Subject: Racing quadcopter for the school league

We run the national school league for drone racing and are about to tender for 3,000 craft a year. We would like a design from you: a small quadcopter that the pilot flies by radio from a live picture.

The class rules ask for 130 mm between motor axes on the diagonal, and 3-inch propellers. The craft may weigh 150 g at most without its pack, and must stay under the legal 250 g with our heaviest pack of 80 g. Propellers and aerials fitted, pack off, it must stand in a tray 190 x 190 x 130 mm.

Clubs own three- and four-cell packs, 11.1 to 16.8 V, with XT30 plugs. We expect 445 W at full throttle on 14.8 V and a peak lift of 3 N from each propeller. Heats last two minutes, in halls or over dry grass.

Our goggles receive 5.8 GHz at 25 mW and our handsets send on 2.4 GHz. Referees want each heat recorded in HD on a microSD card. Pilots set the camera anywhere from level to 40 degrees up. A craft lost in grass should be heard, and the pilot behind should see its lights.

Pupils crash daily. Propellers must change at the field with one spanner, and the rest at a club bench with hand tools and a soldering iron. Club spares must fit: propellers with a 5 mm bore and hubs 5 to 7 mm thick, and motors on four M2 screws on a 12 mm circle.

The ceiling is 180 euros each, without pack and handset, and the lowest conforming bid wins. Your trade is small precision parts and electronics. Please plan on five new moulds at most, each in two halves without slides, and on assembly by hand.

**Design reasoning**

**What the craft has to lift and survive**

With an 80 g pack and a 150 g craft, each propeller carries 0.56 N in a hover. The 3 N peak is therefore more than five times the hover load, and it sets the arms, bearings and motors. A fast flip adds a second load. A rotor with about 0.9 kg mm² of inertia at 29,000 rpm (3,037 rad/s), turned over twice a second, puts about 35 N mm of gyroscopic moment on its shaft.

Crashes are the third load. They can't be bounded, so the frame has to come apart for repair.

**Where four 3-inch discs fit**

A plus layout puts one motor 65 mm straight ahead. Its disc would reach back to 27 mm from the centre, and the lens stands more than 30 mm out. I choose an X, with the motors at ±46 mm each way. That gives 130 mm on the diagonal, leaves 15.8 mm between neighbouring discs and keeps the view ahead open. The propellers sweep 168 mm each way.

**One winding for two kinds of pack**

The motors are brushless and drive the propellers directly. Gears would add an axle and a wear point on every arm.

A 13 x 6 mm stator wound for 3,750 rpm per volt gives 2.55 mN m per ampere, so 10.6 A gives 27 mN m. I estimate that the propeller asks 21 mN m at 29,000 rpm, and allow the rest for iron losses, friction and error in the estimate. That speed takes 7.7 V of back-EMF and about 2.6 V of drop, 10.3 V in all.

A slower winding, near 2,600 rpm per volt, would use the full 14.8 V. On an 11.1 V pack it would reach about four fifths of the speed, and so under two thirds of the lift. The faster winding keeps about four fifths of the lift there, where the plug's current is the limit. The price is that the flight controller must scale the throttles by the pack's voltage.

**A rotor that carries its own propeller**

The bell top and its M5 stud are turned in one piece from 6061-T6. Torque passes from magnets to steel ring to bell to propeller, and never through the 2 mm shaft. The shaft guides the rotor in two bought bearings with centres 8 mm apart, so the flip moment loads each with 35 / 8 = 4.4 N. An E-clip below the lower bearing takes the lift.

The stud stands 12 mm above the propeller seat: 7 mm of hub and 5 mm of lock nut. It clamps hubs from 4.5 mm thick. Five vents in the bell let air out of the motor. It enters mostly through the 0.6 mm gap between base and ring, because the arm covers the slots in the base.

**Propellers as a consumable**

Each craft takes two of each hand, so 6,000 a year of each before spares. That pays for two moulds. I use polycarbonate, because it bends in a knock where a stiffer, more brittle plastic would chip. The bores are reamed to 5.03 mm after moulding, to centre on the stud.

**A frame cut from sheet**

A moulded body would use up moulds and put every crash into one costly piece. Routed sheet needs no mould, and a broken plate unscrews.

The price ceiling decides the stock: 4 mm phenolic laminate. Carbon-epoxy twill of the same thickness is several times stronger, but also several times the price. In flight the phenolic is ample. At the root of a rear arm, 6.5 mm wide, 3 N on a 40 mm lever makes 120 N mm, or about 7 MPa; with the flip moment, and doubled for the 1 mm corner there, 18 MPa. In a crash it isn't ample: at roughly 100 MPa bending strength, an arm breaks at 40 N on its motor or less. The same cutting files serve for carbon sheet if the league will pay for it.

Two upright side plates, 19.2 mm apart, form a cage for the camera and radio. Tabs in the base take sideways and frontal blows, and screws into square nuts hold the plates down. Their edges step back where the propellers pass, which leaves about 2 mm to the tips. The transmitter's shelf and the tail board sit dry between the plates, with tabs in both, and the standoff screws hold them there. Bedded in epoxy, they would turn one broken side plate into a new cage. The pack straps below the base, because the top carries the video transmitter and aerials.

**The camera between the plates**

A bought split unit gives the live picture and records 1080p. Its sensor sits in a moulded ABS housing between the side plates. One M2 screw a side is both pivot and clamp, so a hex key sets the angle. The front cross standoff stops the camera about 5 degrees below level and a little over 60 degrees up.

**Thirty amperes and a stack of boards**

The four motors take 4 x 10.3 V x 10.6 A = 437 W. With an estimated 8 W more lost in switching and in the battery lead this is 445 W, or 30 A at 14.8 V. That is the whole burst rating of an XT30 plug; its average rating is 15 A. The camera, radio and other boards draw some 0.5 A more, about 7 W, and the fuse takes about 2 W. A shunt measures the current, and the flight controller trims the motors by about 2% to stay within 30 A.

A crash could short the battery wires and light dry grass. A pack that sags by 3 V at 30 A has about 0.1 ohm inside, and would drive some 110 to 170 A through them. So a 30 A fuse sits in the red wire, soldered to the plug's pin under a sleeve. It carries the bursts, and should open in well under a second on such a short.

The boards sit on four M2 screws in a 20 x 20 mm pattern, with the speed controller lowest, next to the motor wires. Dampers hold the flight controller, to keep vibration from its inertial sensor. The recorder is on top. Three wires run along each arm in a sleeve, and a cable tie takes the pull of the battery lead. A small tail board carries the lights and buzzer.

The two receiver aerials stand on cable-tie masts, which keeps them clear of the blades and within the tray.

**Building it and opening it again**

Motors are built on the bench and screwed to the arms. The boards follow. The cage is assembled and wired separately, ending in one ten-way plug, then lowered into its slots. The camera slides in from the front, and propellers go on last.

For service the cage lifts off after one plug, two pivot screws and four foot screws. A motor needs four screws and three soldered joints.

**Check against the brief**

- Class: met, 130 mm diagonal and 76 mm propellers.
- Mass: met, 133 g of 150, and 213 g of 250 with the 80 g pack.
- Tray: met, 168 x 168 x 114 mm in 190 x 190 x 130.
- Packs and plug: the XT30 fits, and the capacitor (25 V) and fuse (60 V) bear 16.8 V; the ratings of the controllers' own parts are still to be shown. A three-cell pack can't give full power, since 30 A x 11.1 V is 333 W.
- 445 W at 14.8 V: met by calculation as the draw from the pack, with no margin at the plug; the motors get about 2% less than their full-throttle figure. The limit depends on firmware settings, which are outside this design.
- 3 N peak: to be tested. I estimate 2.5 N each with all four at full throttle, and 3 N only on the motors that are turning the craft. Does the league need 3 N from all four at once? That takes about 445 x 1.2^1.5 = 585 W, beyond an XT30, so craft and packs would need a larger plug, and the craft a larger fuse.
- Two-minute heat: to be tested. At an estimated 13 A it uses 433 mAh, so the pack should hold well over that. The motors' heat has to be worked out: at full throttle up to 2.6 V x 10.6 A = 28 W in each winding and its bridge.
- Camera angle: met, from about 5 degrees below level to over 60 above (asked: level to 40).
- Radio links and recording: met by the bought units, with the transmitter set to 25 mW, except that the receiver must match the handsets' protocol, which the league has yet to name.
- Lights and buzzer: missed for a craft that has lost its pack or blown its fuse, and otherwise to be tested for reach in grass. Both work only while the pack stays plugged in and the fuse is whole. A crash can throw the pack off, so the buzzer needs a small cell of its own, within the 17 g left, and must start by itself when the supply fails, with a button to stop it. The cell's size, its charging and its place have to be worked out; the free room beside the right side plate is the memory card's way out.
- Club spares and one-spanner propeller change: met. The M5 stud takes hubs of 4.5 to 7 mm under one 8 mm nut, and each arm has four M2 holes on a 12 mm circle.
- Bench repair: met by construction. Motors, boards, fuse, camera, base plate and side plates come off with hand tools and an iron. The tabs of shelf and tail board reach (26.4 - 19.2) / 2 = 3.6 mm into each side plate, so they stay in until a plate is unscrewed, and then pull out. The cage plug passes through the left plate's window. A spare side plate comes with its square nuts glued in, and takes a new cable tie and aerial sleeve. Whether the dry tabs rattle is to be tested.
- Moulds: met, four of five, all without slides.
- Price: not costed. Parts and hand assembly must be priced against the 180 euros before the bid. The phenolic sheet, the few moulds and the bought camera serve it.

Weak spots, all still open:
- Phenolic arms break in hard crashes, and pupils crash daily: will the league pay for carbon sheet? The arms' stiffness has to be proved with the flight controller's tuning.
- The lens stands about 6 mm ahead of the side plates, and needs a guard.
- The motors are open to grit. Mesh over the vents has to be weighed against the cooling it costs.
- The fuse lies between the plug and the lead's cable tie, so a pack thrown off in a crash pulls on its soldered ends. A cord from the plug to the wires behind the fuse must take that pull.
- The speed controller needs moving air and would overheat under load in still air. Its firmware must therefore throttle back from 100 °C on the board, and cut a motor that stands still for half a second; neither setting is in the model yet.
- There is no switch; pulling the plug isolates the craft. A partial short that draws less than 30 A doesn't open the fuse, one somewhat above that opens it only slowly, and the pack's own leads lie ahead of it. Each could still light dry grass. The battery wires need a tougher sleeve, and the league must say whether its packs can carry fuses.

The model that follows has no cell for the buzzer yet. Release waits for the open points above, and for these three:
1. Test the fuse with 30 A bursts and with a shorted lead on a full pack, and the speed controller in still air.
2. Find a self-starting buzzer with a cell, and room for both.
3. Shake a cage, to see whether the dry shelf and tail board rattle or wear their slots.

design.py (build123d, millimetres) builds the pieces and their assembly, and ends with product, the parts list, where each made piece names the folder of its shop programs. Its other words: bodies: what moves as one, the first standing still; joins: how the copies of a body hold; joints: a tree, each at 0 in the pose drawn; holds_by: the pair that keeps a setting, or hand, or load; flexible: thin and springy; stops: copies that meet at the end of a range; cables: drawn only; order: each copy with the way it comes from, and how far; show: about six seconds of the product at work; in_place: wound, tied or threaded where it sits; yearly: how many are made in a year; spec: the ratings, loads, sizes and flows of such a product; drives: what moves each axis; balances: it walks, flies, swims or balances. Part 1 of 2:

FILE: design.py
"""130 mm FPV racing quadcopter: X frame, four 1306 outrunners, 3-inch propellers, tilting split camera."""
import functools
import math

from build123d import *


# Heights are measured from the deck, the top face of the base plate. The nose points to -y.
DECK = 11.3  # the craft rests on its empty battery strap
UP = (Align.CENTER, Align.CENTER, Align.MIN)
DOWN = (Align.CENTER, Align.CENTER, Align.MAX)
FROM_BELOW = (180, 0, 0)
ABOVE, BELOW, LEFT, RIGHT = (0, 0, 1), (0, 0, -1), (-1, 0, 0), (1, 0, 0)
M2, M2_CLEAR, M2_CORE, M2_PITCH = 2, 2.2, 1.6, 0.4

# ---- Base plate
PLATE_T, EDGE_BREAK = 4, 0.4
RELIEF_R = 0.8  # inside corners, for a 1.5 cutter
FIT = 0.2  # play of a tab in its slot; the sheet's thickness strays by 0.1
MOTOR_XY = 46  # 130 over the diagonal
MOTOR_PCD, MOTOR_RELIEF = 12, 5  # four M2 on a 12 circle, the 13xx motor mount
WAIST = 15.2
NOSE = [(3.2, -33, 1), (11.5, -27, 14), (18.5, -24.6, 6)]  # x, y, corner radius
ARM = [(36.8, 41.2, 5), (37.4, 50.3, 6), (44, 57, 14), (56.8, 60.6, 0.8), (57.7, 59, 0.8), (54.3, 55.3, 8), (53, 51.6, 1.5),
       (55.3, 49, 2), (55.3, 43.6, 2.5), (50.4, 41.6, 1), (49.4, 37, 2.5), (41.6, 37.6, 8), (WAIST, 11.2, 8)]
TAIL = [(WAIST, 20.4, 1), (WAIST, 30.5, 2), (8, 34, 3)]
STRAP_SLOT, STRAP_X = (11, 2), 7.5

# ---- Cage; points are y, z, corner radius
BAY = 19.2  # takes a 19 x 19 micro camera
SIDE_X = (BAY + PLATE_T) / 2
CAGE = BAY / 2 + PLATE_T
SIDE_FRONT = [(-25.2, 0, 0), (-25.2, 7, 0.8), (-21.5, 12, 3), (-21.5, 19.5, 3), (-26.2, 23.2, 0.8), (-26.4, 25.6, 0.8)]
SIDE_CREST = [(-19.7, 34.2, 1), (-19.3, 36.2, 0.6), (-15, 37.6, 4), (-9.9, 35.6, 0.8), (-9.3, 37.1, 0.5), (3, 33.8, 4)]
SIDE_REAR = [(21.8, 22.6, 3), (22, 15, 3), (24.6, 12.6, 2), (29, 6, 2), (29, 0, 0)]
SIDE_ARCH = [(16.5, 0, 0), (16.5, 16, 2), (13.5, 19, 2), (-12.5, 19, 3), (-12.5, 0, 0)]  # room for the boards
SIDE_WINDOW = [(-10, 21.4, 1), (10.5, 21.4, 0.9), (-8, 28.2, 1.5)]
TAB_L, TAB_H, TAB_Y = 3.6, 3.8, (-22.2, 26.2)
FOOT_SCREW_Y = (-17, 21)
NUT_SLOT, NUT_Z, FOOT_SLOT_TOP = (5.6, 1.6), 2, 4.8
SQUARE_NUT, SQUARE_NUT_T = 4, 1.2  # DIN 562 M2
PIVOT = (-19, 22.6)
STANDOFFS = [(-14.5, 34.5), (17.5, 21.3)]
STANDOFF_D, STANDOFF_THREAD, STANDOFF_DRILL = 4, 5.5, 7

# ---- Shelf; s runs down its slope from the transmitter's front edge, n stands square on it
SLOPE, SHELF_ORIGIN = 15, (0, -4, 32.3)
SHELF = Plane(SHELF_ORIGIN, (1, 0, 0), (0, math.sin(math.radians(SLOPE)), math.cos(math.radians(SLOPE))))
VTX_W, VTX_L, VTX_T = 18.6, 16, 1
TAPE_W, TAPE_L, TAPE_T = 9, 14, 0.8
SHELF_T, SHELF_FRONT, SHELF_BACK = 1.5, -1, 16
SHELF_TAB, SHELF_TAB_S = 7, 10
SLOT_W = SHELF_T + FIT  # the ties' slots have the same width
SHELF_N = -VTX_T - TAPE_T - SHELF_T  # its underside
RX_W, RX_L, RX_T = 11, 16, 3

# ---- Aerials
TIE_W, TIE_T, TIE_HEAD = 1.8, 0.6, (3.2, 3.2, 3.6)
TIE_S, CREST_N, TIE_BAR = 4, 3.25, 2.1
MAST_X, MAST_N = 10.1, CREST_N + TIE_HEAD[2]
MAST_L, MAST_BARE, AERIAL_TIP = 64.5, 9.5, 7
MAST_LEFT, MAST_RIGHT = (-1, 13.5, 104), (1, 10.5, 215)  # side, lean at the root, bend radius
COAX_D, SLEEVE_WALL = 0.8, 0.3
COAX_OFFSET = -(TIE_T + COAX_D) / 2 - 0.05
DIPOLE_X, DIPOLE_FOOT = -4.3, 21
DIPOLE = [(1.3, 0), (1.3, 4), (2.15, 5.2), (2.15, 13), (1.3, 14.8), (1.3, 27)]  # radius, height

# ---- Motor, 1306: nine teeth, twelve magnets
BELL_D, RING_BORE, RING_Z, RING_H = 17, 15.6, 3, 7.2
BASE_D, BASE_FOOT_D, BASE_T, BASE_LAND = 16.8, 15.6, 2.4, 0.7
TUBE_D, TUBE_TOP, TUBE_STEP = 6.4, 10.5, 4.2
COLLAR_D, STATOR_Z = 7.2, 3.6
BASE_VENT, BASE_VENT_R = (4.4, 2.2), 5.4
LEAD_WAY = 1.9
BEARING_D, BEARING_W, BEARING_RACE = 5, 2.5, 3.1  # MR52ZZ
BEARING_SEAT = BEARING_D - 0.01  # N7 press fit
SHIM_D, SHIM_T = 3, 0.3
CLIP_D, CLIP_T, GROOVE_D, GROOVE_W = 4, 0.4, 1.5, 0.5  # DIN 6799 1.5
END_FLOAT = 0.1  # held to 0.05 by picking the lower shim from 0.2, 0.3 and 0.4
CLIP_Z = -END_FLOAT - SHIM_T - CLIP_T
SHAFT_D, SHAFT_END, SHAFT_PRESS, SHAFT_NOSE = 2, -1.7, 0.02, (1.5, 1)  # the nose leads the shaft into the bell
SHAFT_BORE, SHAFT_REAMED, SHAFT_DRILL, BORE_LEAD = 5.8, 5.2, 1.9, 0.2  # the shaft is pressed home on the bore's flat floor
JOURNAL = SHAFT_D - 0.01  # slides through the bearings, so that the rotor comes off with its clip
STATOR_D, YOKE_D, TEETH, TOOTH_W, TIP_T, SLOT_GAP = 13, 7.9, 9, 1.3, 0.5, 1
STACK_H, CORE_COAT = 6, 0.1  # thirty interlocked sheets, and the epoxy on their slots and ends
TURNS, LAYERS, WIRE_D = 12, 2, 0.29  # on each tooth; 0.26 copper and its enamel fill 44% of a coated slot
COIL_IN = math.sqrt((YOKE_D / 2 + CORE_COAT) ** 2 - (TOOTH_W / 2 + CORE_COAT) ** 2)  # where a tooth's flank meets the yoke
COIL_L, COIL_BUILD = TURNS / LAYERS * WIRE_D, LAYERS * WIRE_D
MAGNETS, MAGNET_ARC, MAGNET_H, AIR_GAP = 12, 24, 6, 0.2
COMB_H, COMB_GAP = 0.6, MAGNET_ARC + 0.8  # teeth on the bell's spigot space the magnets
BOND = 0.04  # play on the diameter of a bonded seat
SPIGOT_H, SPIGOT_BORE = 0.7, 14.2
RIM_H, CONE_TOP, SEAT_D, SEAT_Z = 0.8, 13.2, 8, 14
RING_TOP = RING_Z + RING_H
MAGNET_TOP = RING_TOP - SPIGOT_H
CEILING = TUBE_TOP + SHIM_T
SHAFT_TOP = CEILING + SHAFT_BORE
VENTS, VENT_IN, VENT_OUT, VENT_ARC = 5, 4.4, 6.9, 48
STUD_D, STUD_PITCH, STUD_TOP = 5, 0.8, 26  # M5 propeller shaft
STUD_RELIEF, RELIEF_Z = (3.9, 1.5), 18.4  # the nut clamps hubs from 4.5 thick

# ---- Propeller, 3 inch, about 75 mm pitch
HUB_D, HUB_H, HUB_BORE, HUB_DRAFT = 10.4, 7, 5.03, 0.6  # reamed to centre on the M5 propeller shaft
BLADES = 3
BLADE_WALL = 1  # the least that fills
# Rows are shares of the chord, of the wall and of the back's camber: a round nose, and a tail that tapers to a 0.3 edge
AEROFOIL = [(0.01, 0.45, 0.1), (0.04, 0.8, 0.25), (0.1, 0.98, 0.55), (0.3, 1, 1), (0.6, 1, 0.7), (0.8, 1, 0.2), (0.88, 0.92, 0.05), (0.94, 0.64, 0), (1, 0.3, 0)]
# Rows are radius, leading edge y and z, trailing edge y and z, thickness, and what the blend into the hub adds to each face
BLADE = [(2.4, 3.2, 4.6, -3.2, 2.2, 2, 1.6), (4.8, 3.9, 5.1, -3.8, 1.6, 2, 0.7), (5.4, 3.9, 5.3, -3.8, 1.4, 2, 0.35), (6.4, 4.1, 5.7, -3.9, 1.2, 1.9, 0.1),
         (8.4, 4.7, 6.2, -4.4, 1, 1.8, 0), (13, 5.4, 6.7, -5.1, 0.9, 1.6, 0), (18.8, 5.5, 6.9, -5.1, 1.5, 1.4, 0), (24.5, 5.2, 6.7, -4.8, 2.1, 1.3, 0),
         (29.3, 4.6, 6.2, -4.4, 2.5, 1.2, 0), (32.7, 4, 5.7, -3.9, 2.6, 1.2, 0), (35, 3.1, 5.2, -3.6, 2.5, 1.1, 0), (36.3, 1.4, 4.4, -3.6, 2.2, 1.1, 0),
         (37.3, -1, 3.2, -3.8, 1.9, 1, 0), (37.9, -2.9, 2.2, -4.1, 1.6, 1, 0)]
NUT_FLATS, NUT_FLANGE, NUT_H, NUT_HEX_H, NUT_COLLAR = 8, 10.6, 5, 3.4, 7.4
INSERT_D, INSERT_H, NUT_LIP_D = 6.6, 1.3, 6.1
ROTORS = {"front left": (-1, -1, 1, 38), "front right": (1, -1, -1, 133),
          "rear right": (1, 1, 1, 52), "rear left": (-1, 1, -1, 163)}  # x, y, hand (1 is anticlockwise), first blade

# ---- Camera; z is its optical axis, from the pivot
TILT = 33
TILT_RANGE = (-6, 63)
CAMERA, CAMERA_R, CAMERA_WALL, DRAFT = 19, 2, 1.2, 1
CAMERA_BACK, SHOULDER_Z, NECK_Z, NECK_TOP = -4.8, -0.5, 4.5, 6.5
NECK_D, CROWN, CROWN_R = 10.6, 11.6, 5
LENS_THREAD, LENS_PITCH, LENS_SEAT_Z = 8, 0.5, 2.6  # M8 x 0.5 lens mount
EAR_D, EAR_IN, EAR_BLEND, SHOULDER_R = 4.2, 5.4, 1.2, 0.6
POST_XY, POST_D, POST_PILOT, POST_DEPTH = 5.8, 3.2, 1.1, 3.4
SENSOR, SENSOR_T, SENSOR_Z = 16, 0.8, -3.6
LID_T, LID_SCREW, LID_SCREW_L, LID_SCREW_HEAD = 1.2, 1.4, 6, 2.6
RIBBON_W, RIBBON_T = 7.5, 0.8
LOCK_D, LOCK_T, LOCK_FLUTES = 14.3, 2, 48
LENS_D, LENS_FRONT, LENS_HEAD, GLASS_D, PUPIL_D = 13.4, 12, 2.9, 10.2, 5.4

# ---- Boards, on the 20 x 20 M2 stack pattern
STACK, STACK_Y = 20, 2
BOARD_W, BOARD_L, BOARD_R = 29, 27, 2
SPACER_D, SPACER_H = 4, 3  # over the corners of a 3.5 hexagon
DAMPER_D, DAMPER_NECK, DAMPER_LIP = 4.4, 3, 1.5  # as squeezed, from 4.5 high to 4
ESC_W, ESC_T, ESC_TAB = 30, 1.6, (17.6, 6)
FC_T, RECORDER_T = 1, 1.2
ESC_Z = SPACER_H
FC_Z = ESC_Z + ESC_T + SPACER_H + DAMPER_LIP
RECORDER_Z = FC_Z + FC_T + DAMPER_LIP + SPACER_H
STACK_SCREW = 22
PHASE_X, PHASE_Y = 13.5, (8.6, 5.6, 2)  # motor pads
BATTERY_PAD, BATTERY_HOLE, CAP_PAD, CAP_HOLE = (6, 16.6), 2.4, (1.25, 18), 0.8
CAP_D, CAP_L, CAP_Y, CAP_LEAD = 6.3, 11, 23, 0.5
SOCKET, SOCKET_MOUTH, PLUG_OUT, PLUG_GRIP = (2, 4.3, 2.9), (0.8, 3, 1.9), 1.6, 0.04  # JST SH; each way adds 1.0 to the widths
HARNESS_WAYS, CAGE_WAYS, RECORDER_WAYS = 7, 10, 3  # no plug fits another's socket
REAR_SOCKET_Y, FC_SIDE_SOCKET = 12.9, (-13.9, -0.5)
RECORDER_SOCKET = (-13.9, 4)
LEAD_HOLE = 0.6
FC_LEAD_HOLES = [(-13.3, y) for y in (7.6, 9, 10.4)]  # the recorder's lead
TAIL_Y, TAIL_Z, TAIL_W, TAIL_H, TAIL_T = 22.5, 8, BAY, 10.8, 1.6  # the side plates bear on its shoulders
TAIL_TAB, TAIL_TAB_Z = 3.6, 2.3
TAIL_HOLES = [(7.2, 9.2), (7.2, 7.7), (5.7, 9.2), (5.7, 7.7)]

# ---- Video transmitter; its parts are x, s, width, length, height
VTX_PADS = [(7.9, 6.4), (7.9, 12.4), (7.9, 14.4)]  # video, 5 V, ground
VTX_AERIAL, VTX_BUTTON = (-5.2, 12.6), (-3.4, 2)
VTX_CHIPS = [(2.3, 7.3, 6, 6, 0.9), (-5.2, 6.8, 4, 4, 0.9), (-0.4, 13.3, 3, 3, 0.9), (4, 14, 2.6, 2, 1.1)]
VTX_LIGHTS, VTX_LIGHT_PITCH, VTX_LIGHT_AT = 6, 1.5, (4.3, 2.6)
VTX_SMALL = [(-7.3, 1.3), (-7.3, 2.5), (-7.3, 3.7), (-8.3, 5.6), (-8.3, 6.8), (-8.3, 8), (-8.3, 10.4), (-8.3, 12.6), (-8.3, 14.6), (-6.2, 9.8), (-4.2, 9.8),
             (-2, 4.6), (-2, 6.2), (-2, 7.8), (-2, 9.4), (-2, 10.8), (2.6, 11.6), (4.2, 11.6)]

# ---- Leads and strap
PHASE_D, SIGNAL_D, BATTERY_D = 1.3, 0.7, 2.8
LEAD_SLEEVE = (9, 27)  # from the motor's axis, length
XT30, XT30_AT, XT30_PITCH = (10.2, 13.5, 5.2), (-40.2, -40), 5  # XT30U-M
FUSE_W, FUSE_L, FUSE_AT = 3.1, 10.1, 2.5  # it stands on the tail of the red wire's pin
LOOP_AT, LOOP_R, LOOP_ARC, LOOP_RUN = (-20.6, 3.55), 2.8, 122, 3  # the camera ribbon's turn on the deck
LEAD_X, LEAD_TIE_Y = 4.4, 28.5  # the battery wires are tied to the deck on both sides of the capacitor
LEAD_TIE_X = LEAD_X + BATTERY_D / 2
STRAP_W, STRAP_T, STRAP_SPAN = 10, 1, 26  # empty, and without the length that goes round the pack
PAD_T, PAD_R = 3, 1.5  # holds the pack 1 mm clear of the screws' heads
PAD_SPINE, PAD_BAR = (11, 33), (26, 4)

STACK_POINTS = [(i * STACK / 2, STACK_Y + j * STACK / 2) for i in (-1, 1) for j in (-1, 1)]
MOTOR_POINTS = [(x * MOTOR_XY, y * MOTOR_XY) for x, y, _, _ in ROTORS.values()]
FOOT_POINTS = [(side * SIDE_X, y) for side in (-1, 1) for y in FOOT_SCREW_Y]
POST_POINTS = [(POST_XY, POST_XY), (-POST_XY, -POST_XY)]


def polar(radius, degrees):
    return radius * math.cos(math.radians(degrees)), radius * math.sin(math.radians(degrees))


def on_shelf(x, s, n):
    return tuple(SHELF.from_local_coords((x, s, n)))


def rounded(corners):
    """A face from corners (x, y, radius)."""
    points, turns, edges = [Vector(x, y) for x, y, _ in corners], [], []
    for k, point in enumerate(points):
        back, on = (points[k - 1] - point).normalized(), (points[(k + 1) % len(points)] - point).normalized()
        half, radius = math.radians(back.get_angle(on)) / 2, corners[k][2]
        crown = point + (back + on).normalized() * (radius / math.sin(half) - radius)
        turns.append((point + back * radius / math.tan(half), crown, point + on * radius / math.tan(half)))
    for k, turn in enumerate(turns):
        edges.append(Edge.make_line(turns[k - 1][2], turn[0]))
        if corners[k][2]:
            edges.append(Edge.make_three_point_arc(*turn))
    face = Face(Wire(edges))
    return face if face.normal_at().Z > 0 else -face


def relief(x, y, way_x, way_y):
    """Where a cutter stands to clear the inside corner at x, y; the way points into the open."""
    reach = (RELIEF_R - 0.1) / math.sqrt(2)
    return x + way_x * reach, y + way_y * reach


def close_slot(length, thickness):
    """A round-ended slot whose ends bear on the four corners of a square tab."""
    width = thickness + FIT
    return length + FIT / 2 - math.sqrt(width ** 2 - thickness ** 2), width


def turned(profile):
    """A solid of revolution about z from points (radius, z)."""
    with BuildPart(mode=Mode.PRIVATE) as body:
        with BuildSketch(Plane.XZ):
            Polygon(*profile, align=None)
        revolve(axis=Axis.Z)
    return body.part


def outer_edges(part):
    faces = part.faces().filter_by(Plane.XY).sort_by(Axis.Z)
    return faces[0].outer_wire().edges() + faces[-1].outer_wire().edges()


# ---------------------------------------------------------------- frame

def make_base_plate():
    half = NOSE + [(x, -y, r) for x, y, r in ARM] + ARM[::-1] + TAIL
    outline = rounded(half + [(-x, y, r) for x, y, r in half[::-1]])
    slot_x, slot_y = PLATE_T + FIT, TAB_L + FIT
    with BuildPart() as plate:
        extrude(outline, amount=-PLATE_T)
        chamfer(outer_edges(plate), EDGE_BREAK)
        with BuildSketch():
            with Locations(*MOTOR_POINTS):
                Circle(MOTOR_RELIEF / 2)
                with PolarLocations(MOTOR_PCD / 2, 4):
                    Circle(M2_CLEAR / 2)
            with Locations(*STACK_POINTS, *FOOT_POINTS):
                Circle(M2_CLEAR / 2)
            with Locations(*[(side * SIDE_X, y) for side in (-1, 1) for y in TAB_Y]):
                Rectangle(slot_x, slot_y)
                with Locations(*[relief(i * slot_x / 2, j * slot_y / 2, -i, -j) for i in (-1, 1) for j in (-1, 1)]):
                    Circle(RELIEF_R)
            with Locations((-STRAP_X, STACK_Y), (STRAP_X, STACK_Y)):
                SlotOverall(STRAP_SLOT[0] + STRAP_SLOT[1], STRAP_SLOT[1], rotation=90)
            with Locations(*[(side * (LEAD_TIE_X + SLOT_W / 2), LEAD_TIE_Y) for side in (-1, 1)]):
                SlotCenterToCenter(TIE_W, SLOT_W, rotation=90)
        extrude(amount=-PLATE_T, mode=Mode.SUBTRACT)
    return plate.part


def make_side_plate():
    """Its x is the craft's y, and its y the height."""
    outline = rounded(SIDE_FRONT + SIDE_CREST + SIDE_REAR + SIDE_ARCH)
    window = rounded(SIDE_WINDOW)
    with BuildPart() as plate:
        extrude(outline, amount=PLATE_T / 2, both=True)
        chamfer([e for e in outer_edges(plate) if e.center().Y > 0.01], EDGE_BREAK)
        with BuildSketch():
            with Locations(*[(y, -TAB_H / 2) for y in TAB_Y]):
                Rectangle(TAB_L, TAB_H)
        extrude(amount=PLATE_T / 2, both=True)
        chamfer(plate.edges().filter_by(Axis.Z).group_by(Axis.Y)[0], 0.5)  # lead-in
        with BuildSketch():
            add(window)
            with Locations(*[relief(y + way * TAB_L / 2, 0, way, -1) for y in TAB_Y for way in (-1, 1)]):
                Circle(RELIEF_R)
            with Locations(PIVOT, *STANDOFFS):
                Circle(M2_CLEAR / 2)
            for y in FOOT_SCREW_Y:  # T-slots for screw and square nut
                with Locations((y, 0)):
                    SlotOverall(2 * FOOT_SLOT_TOP, M2_CLEAR, rotation=90)
                with Locations((y, NUT_Z + NUT_SLOT[1] / 2)):
                    SlotOverall(*NUT_SLOT)
            with Locations(on_shelf(0, SHELF_TAB_S, SHELF_N + SHELF_T / 2)[1:]):
                SlotCenterToCenter(*close_slot(SHELF_TAB, SHELF_T), rotation=-SLOPE)
            with Locations(on_shelf(0, TIE_S, CREST_N - TIE_BAR - SLOT_W / 2)[1:]):
                SlotCenterToCenter(TIE_W, SLOT_W, rotation=-SLOPE)
            with Locations((TAIL_Y - TAIL_T / 2, TAIL_Z + TAIL_TAB_Z)):
                SlotCenterToCenter(*close_slot(TAIL_TAB, TAIL_T), rotation=90)
        extrude(amount=PLATE_T, both=True, mode=Mode.SUBTRACT)
    return plate.part


def make_shelf():
    """As wide as the standoffs are long, so that the side plates bear on its shoulders."""
    with BuildPart() as shelf:
        with BuildSketch():
            with Locations((0, (SHELF_FRONT + SHELF_BACK) / 2)):
                RectangleRounded(BAY, SHELF_BACK - SHELF_FRONT, 1)
            with Locations((0, SHELF_TAB_S)):
                RectangleRounded(2 * CAGE - 2 * EDGE_BREAK, SHELF_TAB, 0.5)
            with Locations(*[relief(i * BAY / 2, SHELF_TAB_S + j * SHELF_TAB / 2, i, j) for i in (-1, 1) for j in (-1, 1)]):
                Circle(RELIEF_R, mode=Mode.SUBTRACT)
        extrude(amount=SHELF_T)
    return shelf.part


def make_standoff():
    with BuildPart() as standoff:
        Cylinder(STANDOFF_D / 2, BAY, align=UP)
        chamfer(standoff.edges().filter_by(GeomType.CIRCLE), 0.2)
        with Locations(Location((0, 0, BAY)), Location((0, 0, 0), FROM_BELOW)):
            CounterBoreHole(M2_CORE / 2, M2 / 2, STANDOFF_THREAD, STANDOFF_DRILL)
    return standoff.part


def pad_corners():
    """A spine between the strap's slots, with a bar across each end."""
    spine, end, bar = PAD_SPINE[0] / 2, PAD_SPINE[1] / 2, PAD_BAR[0] / 2
    quarter = [(spine, end - PAD_BAR[1]), (bar, end - PAD_BAR[1]), (bar, end)]
    half = [(x, -y) for x, y in quarter[::-1]] + quarter
    return [(side * x, side * y, PAD_R) for side in (1, -1) for x, y in half]


def make_battery_pad():
    outline = rounded(pad_corners())
    with BuildPart() as pad:
        extrude(outline, amount=PAD_T)
    return pad.part


def make_battery_strap():
    top, low = STRAP_T, -DECK
    high = -PLATE_T - PAD_T
    x, end = STRAP_X + STRAP_T / 2, STRAP_SPAN / 2
    outside = rounded([(x, top, 1.1), (x, high, 0.5), (end, high, 2), (end, low, 2), (-end, low, 2), (-end, high, 2), (-x, high, 0.5), (-x, top, 1.1)])
    x, end, high, low = x - STRAP_T, end - STRAP_T, high - STRAP_T, low + 2 * STRAP_T  # the ends lap over each other below
    inside = rounded([(x, 0, 0), (x, high, 1.5), (end, high, 0.6), (end, low, 0.6), (-end, low, 0.6), (-end, high, 0.6), (-x, high, 1.5), (-x, 0, 0)])
    with BuildPart() as strap:
        with BuildSketch(Plane.XZ):
            add(outside)
            add(inside, mode=Mode.SUBTRACT)
        extrude(amount=STRAP_W / 2, both=True)
    return strap.part


# ---------------------------------------------------------------- motor

def make_motor_base():
    """The leads leave at 45 degrees."""
    with BuildPart() as base:
        with BuildSketch(Plane.XZ):
            Polygon((0, 0), (BASE_FOOT_D / 2, 0), (BASE_D / 2, BASE_T - BASE_LAND), (BASE_D / 2, BASE_T), (COLLAR_D / 2, BASE_T), (COLLAR_D / 2, STATOR_Z),
                    (TUBE_D / 2, STATOR_Z), (TUBE_D / 2, TUBE_TOP - 0.2), (TUBE_D / 2 - 0.2, TUBE_TOP), (0, TUBE_TOP), align=None)
        revolve(axis=Axis.Z)
        Cylinder(TUBE_STEP / 2, TUBE_TOP, align=UP, mode=Mode.SUBTRACT)
        with Locations((0, 0, 0), (0, 0, TUBE_TOP - BEARING_W)):
            Cylinder(BEARING_SEAT / 2, BEARING_W, align=UP, mode=Mode.SUBTRACT)
        chamfer(base.edges().filter_by(GeomType.CIRCLE).filter_by(lambda e: abs(e.radius - BEARING_SEAT / 2) < 0.01 and not 1 < e.center().Z < TUBE_TOP - 1), 0.15)
        with BuildSketch():
            with PolarLocations(MOTOR_PCD / 2, 4):
                Circle(M2 / 2)
            with PolarLocations(BASE_VENT_R, 4, 45):
                SlotOverall(*BASE_VENT, rotation=90)
        extrude(amount=BASE_T, mode=Mode.SUBTRACT)
        with BuildSketch():
            with PolarLocations(BASE_VENT_R + BASE_D / 4, 1, 45):
                Rectangle(BASE_D / 2, BASE_VENT[0])
        extrude(amount=LEAD_WAY, mode=Mode.SUBTRACT)
    return base.part


def stator_section(coat):
    """Yoke, teeth and their tips, with a coat on the walls of the slots."""
    with BuildSketch(mode=Mode.PRIVATE) as sheet:
        Circle(STATOR_D / 2)
        Circle(STATOR_D / 2 - TIP_T - coat, mode=Mode.SUBTRACT)
        with PolarLocations(STATOR_D / 2, TEETH, 180 / TEETH):
            Rectangle(4 * TIP_T, SLOT_GAP - 2 * coat, mode=Mode.SUBTRACT)
        Circle(YOKE_D / 2 + coat)
        with PolarLocations((YOKE_D + STATOR_D) / 4 - TIP_T / 2, TEETH):
            Rectangle((STATOR_D - YOKE_D) / 2, TOOTH_W + 2 * coat)
    return sheet.sketch


def make_stator_core():
    iron = stator_section(0)
    with BuildPart() as core:
        extrude(iron, amount=STACK_H)
        Hole((TUBE_D + BOND) / 2)
    return core.part


def make_stator_coat():
    """It leaves the pole faces, the bore and the seat on the base's collar bare."""
    coated, iron = stator_section(CORE_COAT), stator_section(0)
    with BuildPart() as coat:
        with BuildSketch(Plane.XY.offset(-CORE_COAT)):
            add(coated)
            Circle(COLLAR_D / 2 + 0.05, mode=Mode.SUBTRACT)
        extrude(amount=STACK_H + 2 * CORE_COAT)
        extrude(iron, amount=STACK_H, mode=Mode.SUBTRACT)
    return coat.part


def make_winding():
    """Nine coils in delta, from the core's underside; their crossovers lie on top of the yoke."""
    width, height = TOOTH_W + 2 * CORE_COAT, STACK_H + 2 * CORE_COAT
    with BuildPart() as coil:
        with BuildSketch(Plane.YZ.offset(COIL_IN)):
            with Locations((0, STACK_H / 2)):
                RectangleRounded(width + 2 * COIL_BUILD, height + 2 * COIL_BUILD, COIL_BUILD)
                Rectangle(width, height, mode=Mode.SUBTRACT)
        extrude(amount=COIL_L)
    with BuildPart() as winding:
        with PolarLocations(0, TEETH):
            add(coil.part)
        with BuildSketch(Plane.XY.offset(STACK_H + CORE_COAT + 0.05)):
            Circle(COIL_IN + WIRE_D / 2)
            Circle(COIL_IN - WIRE_D, mode=Mode.SUBTRACT)
        extrude(amount=1.5 * WIRE_D)
    return winding.part


def make_bell_top():
    spigot, foot, neck, relief_w = (RING_BORE - BOND) / 2, MAGNET_TOP - COMB_H, STUD_RELIEF[0] / 2, STUD_RELIEF[1]
    with BuildPart() as bell:
        with BuildSketch(Plane.XZ):
            Polygon((0, CEILING), (SPIGOT_BORE / 2, CEILING), (SPIGOT_BORE / 2, foot), (spigot - 0.15, foot), (spigot, foot + 0.15),
                    (spigot, RING_TOP), (BELL_D / 2, RING_TOP), (BELL_D / 2, RING_TOP + RIM_H), (BELL_D / 2 - 0.5, RING_TOP + RIM_H + 0.5), (SEAT_D / 2, CONE_TOP), (SEAT_D / 2, SEAT_Z),
                    (STUD_D / 2, SEAT_Z), (STUD_D / 2, RELIEF_Z), (neck, RELIEF_Z), (neck, RELIEF_Z + relief_w), (STUD_D / 2, RELIEF_Z + relief_w),
                    (STUD_D / 2, STUD_TOP - 0.5), (STUD_D / 2 - 0.5, STUD_TOP), (0, STUD_TOP), align=None)
        revolve(axis=Axis.Z)
        with Locations(Location((0, 0, CEILING), FROM_BELOW)):
            Hole(SHAFT_DRILL / 2, SHAFT_BORE)
            CounterSinkHole(SHAFT_D / 2, SHAFT_D / 2 + BORE_LEAD, SHAFT_REAMED, 90)
        with BuildSketch(Plane.XY.offset(foot)):
            with PolarLocations(0, MAGNETS):
                Polygon(polar(STATOR_D / 2, -COMB_GAP / 2), polar(BELL_D, -COMB_GAP / 2), polar(BELL_D, COMB_GAP / 2), polar(STATOR_D / 2, COMB_GAP / 2), align=None)
        extrude(amount=COMB_H, mode=Mode.SUBTRACT)
        with BuildSketch(Plane.XY.offset(CEILING)):
            with PolarLocations(0, VENTS):
                add(vent())
        extrude(amount=SEAT_Z - CEILING, mode=Mode.SUBTRACT)
    return bell.part


def vent():
    with BuildSketch(mode=Mode.PRIVATE) as window:
        Circle(VENT_OUT)
        Circle(VENT_IN, mode=Mode.SUBTRACT)
        Polygon((0, 0), polar(BELL_D, -VENT_ARC / 2), polar(BELL_D, VENT_ARC / 2), align=None, mode=Mode.INTERSECT)
        fillet(window.vertices(), RELIEF_R)
    return window.sketch


def make_rotor_ring():
    with BuildPart() as ring:
        with BuildSketch():
            Circle(BELL_D / 2)
            Circle(RING_BORE / 2, mode=Mode.SUBTRACT)
        extrude(amount=RING_H)
    return ring.part


def make_magnet():
    with BuildPart() as magnet:
        with BuildSketch():
            Circle((RING_BORE - BOND) / 2)
            Circle(STATOR_D / 2 + AIR_GAP, mode=Mode.SUBTRACT)
            Polygon((0, 0), polar(BELL_D, -MAGNET_ARC / 2), polar(BELL_D, MAGNET_ARC / 2), align=None, mode=Mode.INTERSECT)
        extrude(amount=MAGNET_H)
    return magnet.part


def make_shaft():
    seat, nose_z = (SHAFT_D + SHAFT_PRESS) / 2, SHAFT_TOP - SHAFT_NOSE[1]
    with BuildPart() as shaft:
        with Locations((0, 0, SHAFT_END)):
            Cylinder(JOURNAL / 2, CEILING - SHAFT_END, align=UP)
        chamfer(shaft.edges().group_by(Axis.Z)[0], 0.2)
        with Locations((0, 0, CEILING)):  # the seat that is pressed into the bell
            Cylinder(seat, nose_z - CEILING, align=UP)
        with Locations((0, 0, nose_z)):
            Cone(seat, SHAFT_NOSE[0] / 2, SHAFT_NOSE[1], align=UP)
        with BuildSketch(Plane.XY.offset(CLIP_Z)):
            Circle(SHAFT_D)
            Circle(GROOVE_D / 2, mode=Mode.SUBTRACT)
        extrude(amount=GROOVE_W, mode=Mode.SUBTRACT)
    return shaft.part


def sleeve(outside, bore, height):
    with BuildPart() as ring:
        with BuildSketch():
            Circle(outside / 2)
            Circle(bore / 2, mode=Mode.SUBTRACT)
        extrude(amount=height)
    return ring.part


def make_bearing_outer_ring():
    with BuildPart() as ring:
        add(sleeve(BEARING_D, BEARING_RACE + 0.1, BEARING_W))
        with Locations((0, 0, 0), (0, 0, BEARING_W - 0.15)):  # the shields lie below the faces
            Cylinder(BEARING_D / 2 - 0.4, 0.15, align=UP, mode=Mode.SUBTRACT)
    return ring.part


def make_bearing_inner_ring():
    return sleeve(BEARING_RACE, SHAFT_D, BEARING_W)


def make_shim():
    return sleeve(SHIM_D, SHAFT_D + 0.05, SHIM_T)


def make_e_clip():
    with BuildPart() as clip:
        with BuildSketch():
            Circle(CLIP_D / 2)
            Circle(GROOVE_D / 2, mode=Mode.SUBTRACT)
            Polygon((0, 0.64), (0, -0.64), (0.8, -0.64), (CLIP_D / 2, -1.2), (CLIP_D / 2, 1.2), (0.8, 0.64), align=None, mode=Mode.SUBTRACT)
        extrude(amount=CLIP_T)
    return clip.part


# ---------------------------------------------------------------- propellers

def on_chord(row, hand, part, lift=0):
    """A point over the chord, which is wrapped round the axis; the blade's two ends are flat."""
    radius, lead_y, lead_z, trail_y, trail_z = row[:5]
    y = lead_y + (trail_y - lead_y) * part
    x = radius if row in (BLADE[0], BLADE[-1]) else math.sqrt(radius ** 2 - y ** 2)
    return Vector(x, hand * y, lead_z + (trail_z - lead_z) * part + lift)


def blade_section(row, hand):
    _, lead_y, lead_z, trail_y, trail_z, thick, blend = row
    slant = math.hypot(1, (lead_z - trail_z) / (lead_y - trail_y))  # from a thickness to its height
    back, face = ([on_chord(row, hand, part, slant * (side * BLADE_WALL / 2 * wall + camber * rise) + side * blend * part ** 0.4) for part, wall, rise in AEROFOIL]
                  for side, camber in ((1, thick - BLADE_WALL), (-1, 0)))
    steps = [math.sqrt(part) for part, _, _ in AEROFOIL]
    skin = Edge.make_spline([*face[::-1], on_chord(row, hand, 0), *back], parameters=[*(-step for step in steps[::-1]), 0, *steps])
    return Wire([skin, Edge.make_line(back[-1], face[-1])])


@functools.cache
def propeller_moulding(hand):
    """The propeller before its bore is made."""
    blade = Solid.make_loft([blade_section(row, hand) for row in BLADE])
    with BuildPart(mode=Mode.PRIVATE) as moulding:
        with BuildSketch(Plane.XY.rotated((0, 0, 180 / BLADES))):
            Circle(HUB_D / 2)
        extrude(amount=HUB_H, taper=HUB_DRAFT)
        with PolarLocations(0, BLADES):
            add(blade)
    return moulding.part


@functools.cache
def propeller(hand):
    moulding = propeller_moulding(hand)
    with BuildPart() as prop:
        add(moulding)
        Hole(HUB_BORE / 2)
    return prop.part


def make_propeller_ccw():
    return propeller(1)


def make_propeller_cw():
    return propeller(-1)


def make_propeller_nut():
    with BuildPart() as nut:
        with BuildSketch():
            RegularPolygon(NUT_FLATS / 2, 6, major_radius=False)
        extrude(amount=NUT_HEX_H)
        Cone(NUT_FLATS / 2 + 2 * NUT_HEX_H, NUT_FLATS / 2, NUT_HEX_H, align=UP, mode=Mode.INTERSECT)
        with BuildSketch(Plane.XZ):
            Polygon((0, 0), (NUT_FLANGE / 2, 0), (NUT_FLANGE / 2, 0.7), (NUT_COLLAR / 2, 1.4), (NUT_COLLAR / 2, NUT_H), (0, NUT_H), align=None)
        revolve(axis=Axis.Z)
        fillet(nut.edges().group_by(Axis.Z)[-1], 0.5)
        Cylinder(STUD_D / 2, NUT_H, align=UP, mode=Mode.SUBTRACT)
        with Locations((0, 0, NUT_HEX_H)):
            Cylinder(INSERT_D / 2, INSERT_H, align=UP, mode=Mode.SUBTRACT)
            Cylinder(NUT_LIP_D / 2, NUT_H, align=UP, mode=Mode.SUBTRACT)  # the collar is rolled over the insert
    return nut.part


def make_nut_insert():
    return sleeve(INSERT_D, STUD_D, INSERT_H)


# ---------------------------------------------------------------- camera

def tapered_square(*levels):
    """A loft through rounded squares (z, size, corner radius)."""
    with BuildPart(mode=Mode.PRIVATE) as form:
        for z, size, radius in levels:
            with BuildSketch(Plane.XY.offset(z)):
                RectangleRounded(size, size, radius)
        loft(ruled=True)
    return form.part


def camera_room():
    inside, radius = CAMERA - 2 * CAMERA_WALL, CAMERA_R - CAMERA_WALL
    lean = 2 * (SHOULDER_Z - CAMERA_BACK) * math.tan(math.radians(DRAFT))
    return tapered_square((CAMERA_BACK, inside, radius), (SHOULDER_Z - CAMERA_WALL / 2, inside - lean, radius), (LENS_SEAT_Z, CROWN - 1.5 * CAMERA_WALL, CROWN_R - CAMERA_WALL))


@functools.cache
def camera_skin():
    """The shoulders taper from the square to the crown, and blend into the ears."""
    spread = (CAMERA - CROWN) * (NECK_Z - CAMERA_BACK) / (NECK_Z - SHOULDER_Z)
    shoulders = tapered_square((CAMERA_BACK, CROWN + spread, 0.2), (NECK_Z, CROWN, CROWN_R))
    with BuildPart(mode=Mode.PRIVATE) as skin:
        add(shoulders)
        Cylinder(EAR_D / 2 + 0.2, 2 * CAMERA, rotation=(0, 90, 0))
        fillet(skin.edges(Select.NEW), EAR_BLEND)
        with BuildSketch(Plane.XY.offset(CAMERA_BACK)):
            RectangleRounded(CAMERA, CAMERA, CAMERA_R)
        extrude(amount=NECK_TOP - CAMERA_BACK, taper=DRAFT, mode=Mode.INTERSECT)
        fillet([e for e in skin.edges(Select.NEW) if e.bounding_box().min.Z > CAMERA_BACK + 1], SHOULDER_R)
        with BuildSketch(Plane.XY.offset(NECK_Z)):
            Circle(NECK_D / 2)
        extrude(amount=NECK_TOP - NECK_Z, taper=DRAFT)
        with BuildSketch(Plane.YZ):  # the ears' faces, which the side plates clamp
            Circle(EAR_D / 2)
            Polygon((-EAR_D / 2, 0), (-EAR_D / 2 - 0.1, CAMERA_BACK), (EAR_D / 2 + 0.1, CAMERA_BACK), (EAR_D / 2, 0), align=None)
        extrude(amount=BAY / 2, both=True)
    return skin.part


@functools.cache
def camera_moulding():
    """The housing before its three threads are cut."""
    skin, room = camera_skin(), camera_room()
    post_z = SENSOR_Z + SENSOR_T
    with BuildPart(mode=Mode.PRIVATE) as housing:
        add(skin)
        add(room, mode=Mode.SUBTRACT)
        with BuildPart(mode=Mode.PRIVATE) as bosses:
            with BuildSketch(Plane.YZ.offset(EAR_IN), Plane.YZ.offset(-CAMERA / 2)):
                Circle(EAR_D / 2 - 0.2)
                Polygon((-EAR_D / 2 + 0.2, 0), (EAR_D / 2 - 0.2, 0), (EAR_D / 2 - 0.1, NECK_Z), (-EAR_D / 2 + 0.1, NECK_Z), align=None)
            extrude(amount=CAMERA / 2 - EAR_IN)
            with BuildSketch(Plane.XY.offset(post_z)):
                with Locations(*POST_POINTS):
                    Circle(POST_D / 2)
            extrude(amount=NECK_Z - post_z, taper=-DRAFT)
            add(room, mode=Mode.INTERSECT)
        add(bosses.part)
        with BuildSketch(Plane.XY.offset(post_z)):
            with Locations(*POST_POINTS):
                Circle(POST_PILOT / 2)
        extrude(amount=POST_DEPTH, mode=Mode.SUBTRACT)
        with Locations((0, 0, LENS_SEAT_Z)):
            Cone(LENS_THREAD / 2 - 0.5, LENS_THREAD / 2 - 0.6, NECK_TOP - LENS_SEAT_Z, align=UP, mode=Mode.SUBTRACT)
    return housing.part


def make_camera_housing():
    with BuildPart() as housing:
        add(camera_moulding())
        with Locations((0, 0, LENS_SEAT_Z)):
            Cylinder(LENS_THREAD / 2, NECK_TOP, align=UP, mode=Mode.SUBTRACT)
        Cylinder(M2 / 2, BAY, rotation=(0, 90, 0), mode=Mode.SUBTRACT)
    return housing.part


def make_camera_back():
    """Its outer face lies at z = 0; two bosses press the sensor board on the housing's posts."""
    boss_h = SENSOR_Z - CAMERA_BACK
    with BuildPart() as lid:
        with BuildSketch(Plane.XY.offset(LID_T)):
            RectangleRounded(CAMERA, CAMERA, CAMERA_R)
            with Locations((0, -CAMERA / 2)):
                RectangleRounded(RIBBON_W + 0.7, 2 * (CAMERA_WALL + RIBBON_T + 0.8), 0.5, mode=Mode.SUBTRACT)  # way out for the ribbon
        extrude(amount=-LID_T)
        with BuildSketch(Plane.XY.offset(LID_T)):
            with Locations(*POST_POINTS):
                Circle(POST_D / 2 + 0.2)
        extrude(amount=boss_h, taper=DRAFT)
        with Locations(*[Location((x, y, 0), (180, 0, 0)) for x, y in POST_POINTS]):
            CounterSinkHole(LID_SCREW / 2 + 0.1, LID_SCREW_HEAD / 2, counter_sink_angle=90)
    return lid.part


def make_sensor_board():
    with BuildPart() as board:
        with BuildSketch():
            RectangleRounded(SENSOR, SENSOR, 1)
            with Locations(*POST_POINTS):
                Circle(LID_SCREW / 2 + 0.1, mode=Mode.SUBTRACT)
        extrude(amount=SENSOR_T)
        with Locations((0, 0, SENSOR_T)):
            Box(7.4, 6, 0.9, align=UP)  # image sensor
        with Locations((0, -3, 0)):
            Box(RIBBON_W + 0.5, 3, 1, align=DOWN)  # ribbon socket
    return board.part


def glass_rim():
    """The front element's flange, which the barrel holds."""
    back, inner, outer = LENS_FRONT - LENS_HEAD + 1, PUPIL_D / 2, PUPIL_D / 2 + 0.6
    return [(outer, back), (outer, back + 0.8), (inner, back + 0.8), (inner, LENS_FRONT - 1)]


def make_lens_barrel():
    head = LENS_FRONT - LENS_HEAD
    return turned([(1.8, 1.5), (LENS_THREAD / 2, 1.5), (LENS_THREAD / 2, head), (LENS_D / 2, head), (LENS_D / 2, LENS_FRONT - 0.4), (LENS_D / 2 - 0.4, LENS_FRONT),
                   (GLASS_D / 2, LENS_FRONT), (GLASS_D / 2, LENS_FRONT - 0.6), (PUPIL_D / 2 + 0.3, LENS_FRONT - 0.9), (PUPIL_D / 2, LENS_FRONT - 0.6),
                   *glass_rim()[::-1], (1.8, head + 1)])


def make_lens_glass():
    with BuildPart() as glass:
        with BuildSketch(Plane.XZ):
            with BuildLine():
                Polyline((0, LENS_FRONT - 0.3), (0, LENS_FRONT - LENS_HEAD + 1), *glass_rim())
                TangentArc((0, LENS_FRONT - 0.3), (PUPIL_D / 2, LENS_FRONT - 1), tangent=(1, 0))
            make_face()
        revolve(axis=Axis.Z)
    return glass.part


def make_lock_ring():
    with BuildPart() as ring:
        with BuildSketch():
            Circle(LOCK_D / 2)
            with PolarLocations(LOCK_D / 2, LOCK_FLUTES):
                Rectangle(0.36, 0.36, rotation=45, mode=Mode.SUBTRACT)
            Circle(LENS_THREAD / 2, mode=Mode.SUBTRACT)
        extrude(amount=LOCK_T)
    return ring.part


def make_ribbon_sleeve():
    """Heat-shrink round the camera ribbon's turn; its axis is x."""
    with BuildPart() as band:
        with BuildSketch(Plane.XZ):
            with Locations((0, -LOOP_R)):
                RectangleRounded(RIBBON_W + 0.7, RIBBON_T + 0.7, 0.5)
                Rectangle(RIBBON_W + 0.1, RIBBON_T + 0.1, mode=Mode.SUBTRACT)
        revolve(axis=Axis((0, 0, 0), (-1, 0, 0)), revolution_arc=LOOP_ARC)
        extrude(band.faces().filter_by(GeomType.PLANE).filter_by(lambda f: f.inner_wires()).sort_by(Axis.Z)[-1], amount=LOOP_RUN)
    return band.part


# ---------------------------------------------------------------- boards

def stack_board(width, thickness, hole, tab=None):
    with BuildPart() as board:
        with BuildSketch() as outline:
            RectangleRounded(width, BOARD_L, BOARD_R)
            if tab:
                with Locations((0, BOARD_L / 2)):
                    RectangleRounded(tab[0], 2 * tab[1], BOARD_R)
                fillet([v for v in outline.vertices() if abs(abs(v.X) - tab[0] / 2) < 0.01 and abs(v.Y - BOARD_L / 2) < 0.01], 0.6)
            with GridLocations(STACK, STACK, 2, 2):
                Circle(hole / 2, mode=Mode.SUBTRACT)
        extrude(amount=thickness)
    return board.part


def make_speed_controller():
    with BuildPart() as board:
        add(stack_board(ESC_W, ESC_T, M2_CLEAR, ESC_TAB))
        with Locations((-CAP_PAD[0], CAP_PAD[1]), CAP_PAD):
            Hole(CAP_HOLE / 2)
        with Locations((-BATTERY_PAD[0], BATTERY_PAD[1]), BATTERY_PAD):
            Hole(BATTERY_HOLE / 2)
    return board.part


def make_flight_controller():
    return stack_board(BOARD_W, FC_T, DAMPER_NECK)


def make_video_transmitter():
    with BuildPart() as board:
        with BuildSketch():
            with Locations((0, VTX_L / 2)):
                RectangleRounded(VTX_W, VTX_L, 1)
        extrude(amount=VTX_T)
        for x, s, *size in VTX_CHIPS:  # synthesiser, amplifier, processor and regulator
            with Locations((x, s, VTX_T)):
                Box(*size, align=UP)
        with Locations(*[(x, s, VTX_T) for x, s in VTX_SMALL]):
            Box(1, 0.5, 0.5, align=UP)
        with Locations((*VTX_LIGHT_AT, VTX_T)):  # band, channel and power lights, each with its resistor
            with GridLocations(VTX_LIGHT_PITCH, 1, VTX_LIGHTS, 1):
                Box(0.8, 1.4, 0.6, align=UP)
                with Locations((0, -1.6)):
                    Box(1, 0.5, 0.4, align=UP)
        with Locations(*[(x, s, VTX_T) for x, s in VTX_PADS]):
            Box(1.6, 1.4, 0.1, align=UP)
    return board.part


def make_channel_button():
    with BuildPart() as button:
        Box(3.6, 2.6, 1.1, align=UP)
        Cylinder(0.8, 1.6, align=UP)
        fillet(button.edges().group_by(Axis.Z)[-1], 0.2)
    return button.part


def make_aerial_socket():
    """U.FL, with the aerial's plug on it under black lacquer."""
    with BuildPart() as socket:
        Box(2.6, 2.6, 0.35, align=UP)
        Cylinder(1, 1.9, align=UP)
        with Locations((0, 0, 1.3)):
            Box(1.3, 2, 1, align=(Align.CENTER, Align.MIN, Align.CENTER))
    return socket.part


def make_tail_board():
    with BuildPart() as board:
        with BuildSketch() as outline:
            with Locations((0, TAIL_H / 2)):
                Rectangle(TAIL_W, TAIL_H)
            fillet(outline.vertices().group_by(Axis.Y)[-1], 1)
            with Locations((0, TAIL_TAB_Z)):
                Rectangle(2 * CAGE - 2 * EDGE_BREAK, TAIL_TAB)
            with Locations(*[relief(i * TAIL_W / 2, TAIL_TAB_Z + TAIL_TAB / 2, i, 1) for i in (-1, 1)]):
                Circle(RELIEF_R, mode=Mode.SUBTRACT)
            Rectangle(2 * CAGE, 2 * TAIL_TAB_Z - TAIL_TAB, mode=Mode.SUBTRACT)
        extrude(amount=TAIL_T)
    return board.part


def make_recorder_board():
    with BuildPart() as board:
        add(stack_board(BOARD_W, RECORDER_T, M2_CLEAR))
        with Locations((-3, 1, 0)):
            Box(11, 11, 0.9, align=DOWN)  # video processor
        with Locations((7.5, 1, 0)):
            Box(7, 12, 0.9, align=DOWN)  # memory
        with Locations((0, -BOARD_L / 2 + 4, 0)):
            Box(RIBBON_W + 2, 3, 1, align=DOWN)  # ribbon socket
        with Locations((-3, 9.5, RECORDER_T), (3, 9.5, RECORDER_T), (-4, -9.5, RECORDER_T), (3, -9.5, RECORDER_T)):
            Box(3.5, 3, 1, align=UP)  # flash, converter, button and microphone
    return board.part


def make_card_socket():
    with BuildPart() as socket:
        Box(14, 13, 1.6, align=UP)
        with Locations((1, 0, 0.4)):
            Box(12, 11.2, 0.9, align=UP, mode=Mode.SUBTRACT)  # takes a microSD card, 11 x 15
    return socket.part


def make_receiver():
    with BuildPart() as receiver:
        Box(RX_W, RX_L, RX_T, align=UP)
        fillet(receiver.edges().filter_by(Axis.Y), 0.8)  # in heat-shrink
    return receiver.part


def make_foam_tape():
    with BuildPart() as tape:
        Box(TAPE_W, TAPE_L, TAPE_T, align=UP)
    return tape.part


def sh_socket(ways):
    """Its mouth lies at y = 0 and faces +y."""
    with BuildPart() as socket:
        Box(SOCKET[0] + ways, *SOCKET[1:], align=(Align.CENTER, Align.MAX, Align.MIN))
        with Locations((0, 0, 0.5)):
            Box(SOCKET_MOUTH[0] + ways, *SOCKET_MOUTH[1:], align=(Align.CENTER, Align.MAX, Align.MIN), mode=Mode.SUBTRACT)
    return socket.part


def sh_plug(ways):
    with BuildPart() as plug:
        with Locations((0, 0, 0.5)):
            Box(SOCKET_MOUTH[0] + ways + PLUG_GRIP, *SOCKET_MOUTH[1:], align=(Align.CENTER, Align.MAX, Align.MIN))
        with Locations((0, 0, 0.2)):
            Box(SOCKET[0] + ways - 0.6, PLUG_OUT, SOCKET[2] - 0.3, align=(Align.CENTER, Align.MIN, Align.MIN))
    return plug.part


def make_socket():
    return sh_socket(HARNESS_WAYS)


def make_plug():
    return sh_plug(HARNESS_WAYS)


def make_cage_socket():
    return sh_socket(CAGE_WAYS)


def make_cage_plug():
    return sh_plug(CAGE_WAYS)


def make_recorder_socket():
    return sh_socket(RECORDER_WAYS)


def make_recorder_plug():
    return sh_plug(RECORDER_WAYS)

def make_capacitor():
    """It lies along y on the deck behind the speed controller; z = 0 is that board's top face."""
    foot, axis = CAP_PAD[1] + STACK_Y - CAP_Y, CAP_D / 2 - ESC_Z - ESC_T
    with BuildPart() as can:
        with BuildSketch(Plane.XZ):
            with Locations((0, axis)):
                Circle(CAP_D / 2)
        extrude(amount=-CAP_L)
        fillet(can.edges().filter_by(GeomType.CIRCLE), 0.5)
        for x in (-CAP_PAD[0], CAP_PAD[0]):
            with BuildLine() as lead:
                FilletPolyline((x, 0, axis), (x, -0.9, axis), (x, -0.9, 0.7), (x, foot, 0.7), (x, foot, -ESC_T - 0.3), radius=0.6)
            with BuildSketch(Plane((x, 0, axis), z_dir=(0, -1, 0))):
                Circle(CAP_LEAD / 2)
            sweep(path=lead.line)
        with Locations(*[(x, foot, -ESC_T) for x in (-CAP_PAD[0], CAP_PAD[0])]):
            Cylinder(CAP_HOLE / 2 - 0.02, ESC_T, align=UP)  # solder in the holes
    return can.part


def make_spacer():
    with BuildPart() as spacer:
        with BuildSketch():
            RegularPolygon(SPACER_D / 2, 6)
            Circle(M2 / 2, mode=Mode.SUBTRACT)
        extrude(amount=SPACER_H)
    return spacer.part


def make_damper():
    lip, neck, top = DAMPER_D / 2, DAMPER_NECK / 2, FC_T + DAMPER_LIP
    return turned([(M2 / 2, -DAMPER_LIP), (lip, -DAMPER_LIP), (lip, 0), (neck, 0), (neck, FC_T), (lip, FC_T), (lip, top), (M2 / 2, top)])


# ---------------------------------------------------------------- aerials, leads

def mast_frame(mast, along):
    """The plane across a mast, so far from its root; the plane's x points outward."""
    side, lean, radius = mast
    turn = lean + math.degrees(along / radius)
    (c0, s0), (c1, s1) = polar(radius, lean), polar(radius, turn)
    cos, sin = polar(1, turn)
    return Plane((side * (MAST_X + c0 - c1), 0, MAST_N + s1 - s0), (side * cos, 0, -sin), (side * sin, 0, cos))


def bend_axis(mast):
    side, lean, radius = mast
    return Axis(mast_frame(mast, 0).from_local_coords((radius, 0, 0)), (0, side, 0))


def mast_tie(mast):
    side, _, radius = mast
    with BuildPart() as tie:
        with BuildSketch(Plane.XZ):
            with Locations((side * SIDE_X, CREST_N - TIE_BAR / 2)):
                RectangleRounded(PLATE_T + 2 * TIE_T, TIE_BAR + 2 * TIE_T, 1)
                Rectangle(PLATE_T, TIE_BAR, mode=Mode.SUBTRACT)
        extrude(amount=TIE_W / 2, both=True)
        with BuildPart() as head:
            with Locations((side * MAST_X, 0, CREST_N)):
                Box(*TIE_HEAD, align=UP)
            fillet(head.edges().filter_by(Axis.Z), 0.5)
        with BuildSketch(mast_frame(mast, -1)):
            Rectangle(TIE_T, TIE_W)
        revolve(axis=bend_axis(mast), revolution_arc=math.degrees(MAST_L / radius))
    return tie.part


def mast_sleeve(mast):
    with BuildPart() as tube:
        with BuildSketch(mast_frame(mast, MAST_BARE)):
            with Locations((-COAX_D / 2, 0)):
                RectangleRounded(TIE_T + COAX_D + 2 * SLEEVE_WALL + 0.1, TIE_W + 2 * SLEEVE_WALL, 0.7)
            Rectangle(TIE_T, TIE_W, mode=Mode.SUBTRACT)
            with Locations((COAX_OFFSET, 0)):
                Circle(COAX_D / 2, mode=Mode.SUBTRACT)
        revolve(axis=bend_axis(mast), revolution_arc=math.degrees((MAST_L - MAST_BARE) / mast[2]))
    return tube.part


def mast_aerial(mast):
    with BuildPart() as wire:
        for start, end, d in ((MAST_BARE, MAST_L, COAX_D), (MAST_L - 1, MAST_L + AERIAL_TIP, 0.5)):
            with BuildSketch(mast_frame(mast, start)):
                with Locations((COAX_OFFSET, 0)):
                    Circle(d / 2)
            revolve(axis=bend_axis(mast), revolution_arc=math.degrees((end - start) / mast[2]))
    return wire.part


def make_left_mast():
    return mast_tie(MAST_LEFT)


def make_right_mast():
    return mast_tie(MAST_RIGHT)


def make_left_sleeve():
    return mast_sleeve(MAST_LEFT)


def make_right_sleeve():
    return mast_sleeve(MAST_RIGHT)


def make_left_aerial():
    return mast_aerial(MAST_LEFT)


def make_right_aerial():
    return mast_aerial(MAST_RIGHT)


def make_video_mast():
    """A tie round the rear standoff, whose axis is x; its tail stands up in front."""
    tail = -(STANDOFF_D + TIE_T) / 2
    with BuildPart() as tie:
        with BuildSketch(Plane.YZ):
            Circle(STANDOFF_D / 2 + TIE_T)
            with Locations((tail, 0)):
                Rectangle(TIE_T, DIPOLE_FOOT + DIPOLE[3][1], align=(Align.CENTER, Align.MIN))
            Circle(STANDOFF_D / 2, mode=Mode.SUBTRACT)
        extrude(amount=TIE_W / 2, both=True)
        with BuildPart() as head:
            with Locations((0, tail, STANDOFF_D / 2)):
                Box(*TIE_HEAD, align=UP)
            fillet(head.edges().filter_by(Axis.Z), 0.5)
    return tie.part


def make_lead_tie():
    """Through the base plate and over both battery wires and the capacitor; its head stands on the deck."""
    with BuildSketch() as bundle:
        with Locations((0, CAP_D / 2)):
            Circle(CAP_D / 2)
        with Locations((-LEAD_X, BATTERY_D / 2), (LEAD_X, BATTERY_D / 2)):
            Circle(BATTERY_D / 2)
        Rectangle(2 * LEAD_TIE_X, PLATE_T, align=(Align.CENTER, Align.MAX))
        make_hull()
    with BuildPart() as tie:
        with BuildSketch(Plane.XZ):
            add(bundle.sketch)
            offset(amount=TIE_T)
            add(bundle.sketch, mode=Mode.SUBTRACT)
        extrude(amount=TIE_W / 2, both=True)
        with BuildPart() as head:
            with Locations((LEAD_TIE_X + TIE_HEAD[0] / 2, 0, 0)):
                Box(*TIE_HEAD, align=UP)
            fillet(head.edges().filter_by(Axis.Z), 0.5)
    return tie.part


def make_video_aerial():
    with BuildPart() as dipole:
        add(turned([(0, 0), *DIPOLE, (0, DIPOLE[-1][1])]))
        with Locations((0, 0.3, 0)):
            Box(TIE_W, TIE_T, DIPOLE[3][1], align=UP, mode=Mode.SUBTRACT)  # its sleeve is shrunk over the tie's tail
    return dipole.part


def make_lead_sleeve():
    with BuildPart() as tube:
        with BuildSketch(Plane.YZ):
            with Locations((0, PHASE_D / 2 + SLEEVE_WALL)):
                SlotOverall(3 * PHASE_D + 2 * SLEEVE_WALL + 0.2, PHASE_D + 2 * SLEEVE_WALL)
                SlotOverall(3 * PHASE_D + 0.3, PHASE_D + 0.1, mode=Mode.SUBTRACT)
        extrude(amount=LEAD_SLEEVE[1])
    return tube.part


def make_battery_plug():
    """Its mouth lies at y = 0 and faces -y; the bevelled side keys it."""
    w, length, h = XT30
    with BuildPart() as plug:
        with BuildSketch(Plane.XZ) as shell:
            Rectangle(w, h)
            chamfer(shell.vertices().group_by(Axis.X)[0], 1.2)
            fillet(shell.vertices().group_by(Axis.X)[-1], 0.5)
        extrude(amount=-length)
        with BuildSketch(Plane.XZ) as mouth:
            Rectangle(w - 1.2, h - 1.2)
            chamfer(mouth.vertices().group_by(Axis.X)[0], 0.9)
        extrude(amount=-6, mode=Mode.SUBTRACT)
        with BuildSketch(Plane.XZ):
            with GridLocations(XT30_PITCH, 1, 2, 1):
                Circle(1)
        extrude(amount=-length, mode=Mode.SUBTRACT)
    return plug.part


def make_plug_pin():
    return turned([(0, 0.6), (0.6, 0.6), (1, 1.1), (1, XT30[1]), (1.5, XT30[1]), (1.5, XT30[1] + 2.5), (0, XT30[1] + 2.5)])


def make_plug_sleeve():
    return turned([(1.5, 0), (1.9, 0), (1.9, 3), (1.75, 4), (1.75, 7), (1.5, 7)])


def make_fuse():
    with BuildPart() as fuse:
        Box(FUSE_W, FUSE_W, FUSE_L, align=UP)
    return fuse.part


def make_fuse_sleeve():
    """Shrunk over the pin's tail, the fuse and the end of the red wire."""
    bore, wide, end, wall = 1.5, FUSE_W * 0.71, FUSE_AT + FUSE_L, SLEEVE_WALL
    return turned([(bore, 0), (bore + wall, 0), (bore + wall, FUSE_AT - wall), (wide + wall, FUSE_AT - wall), (wide + wall, end + wall), (bore + wall, end + wall),
                   (bore + wall, end + 2.4), (bore, end + 2.4), (bore, end), (wide, end), (wide, FUSE_AT), (bore, FUSE_AT)])
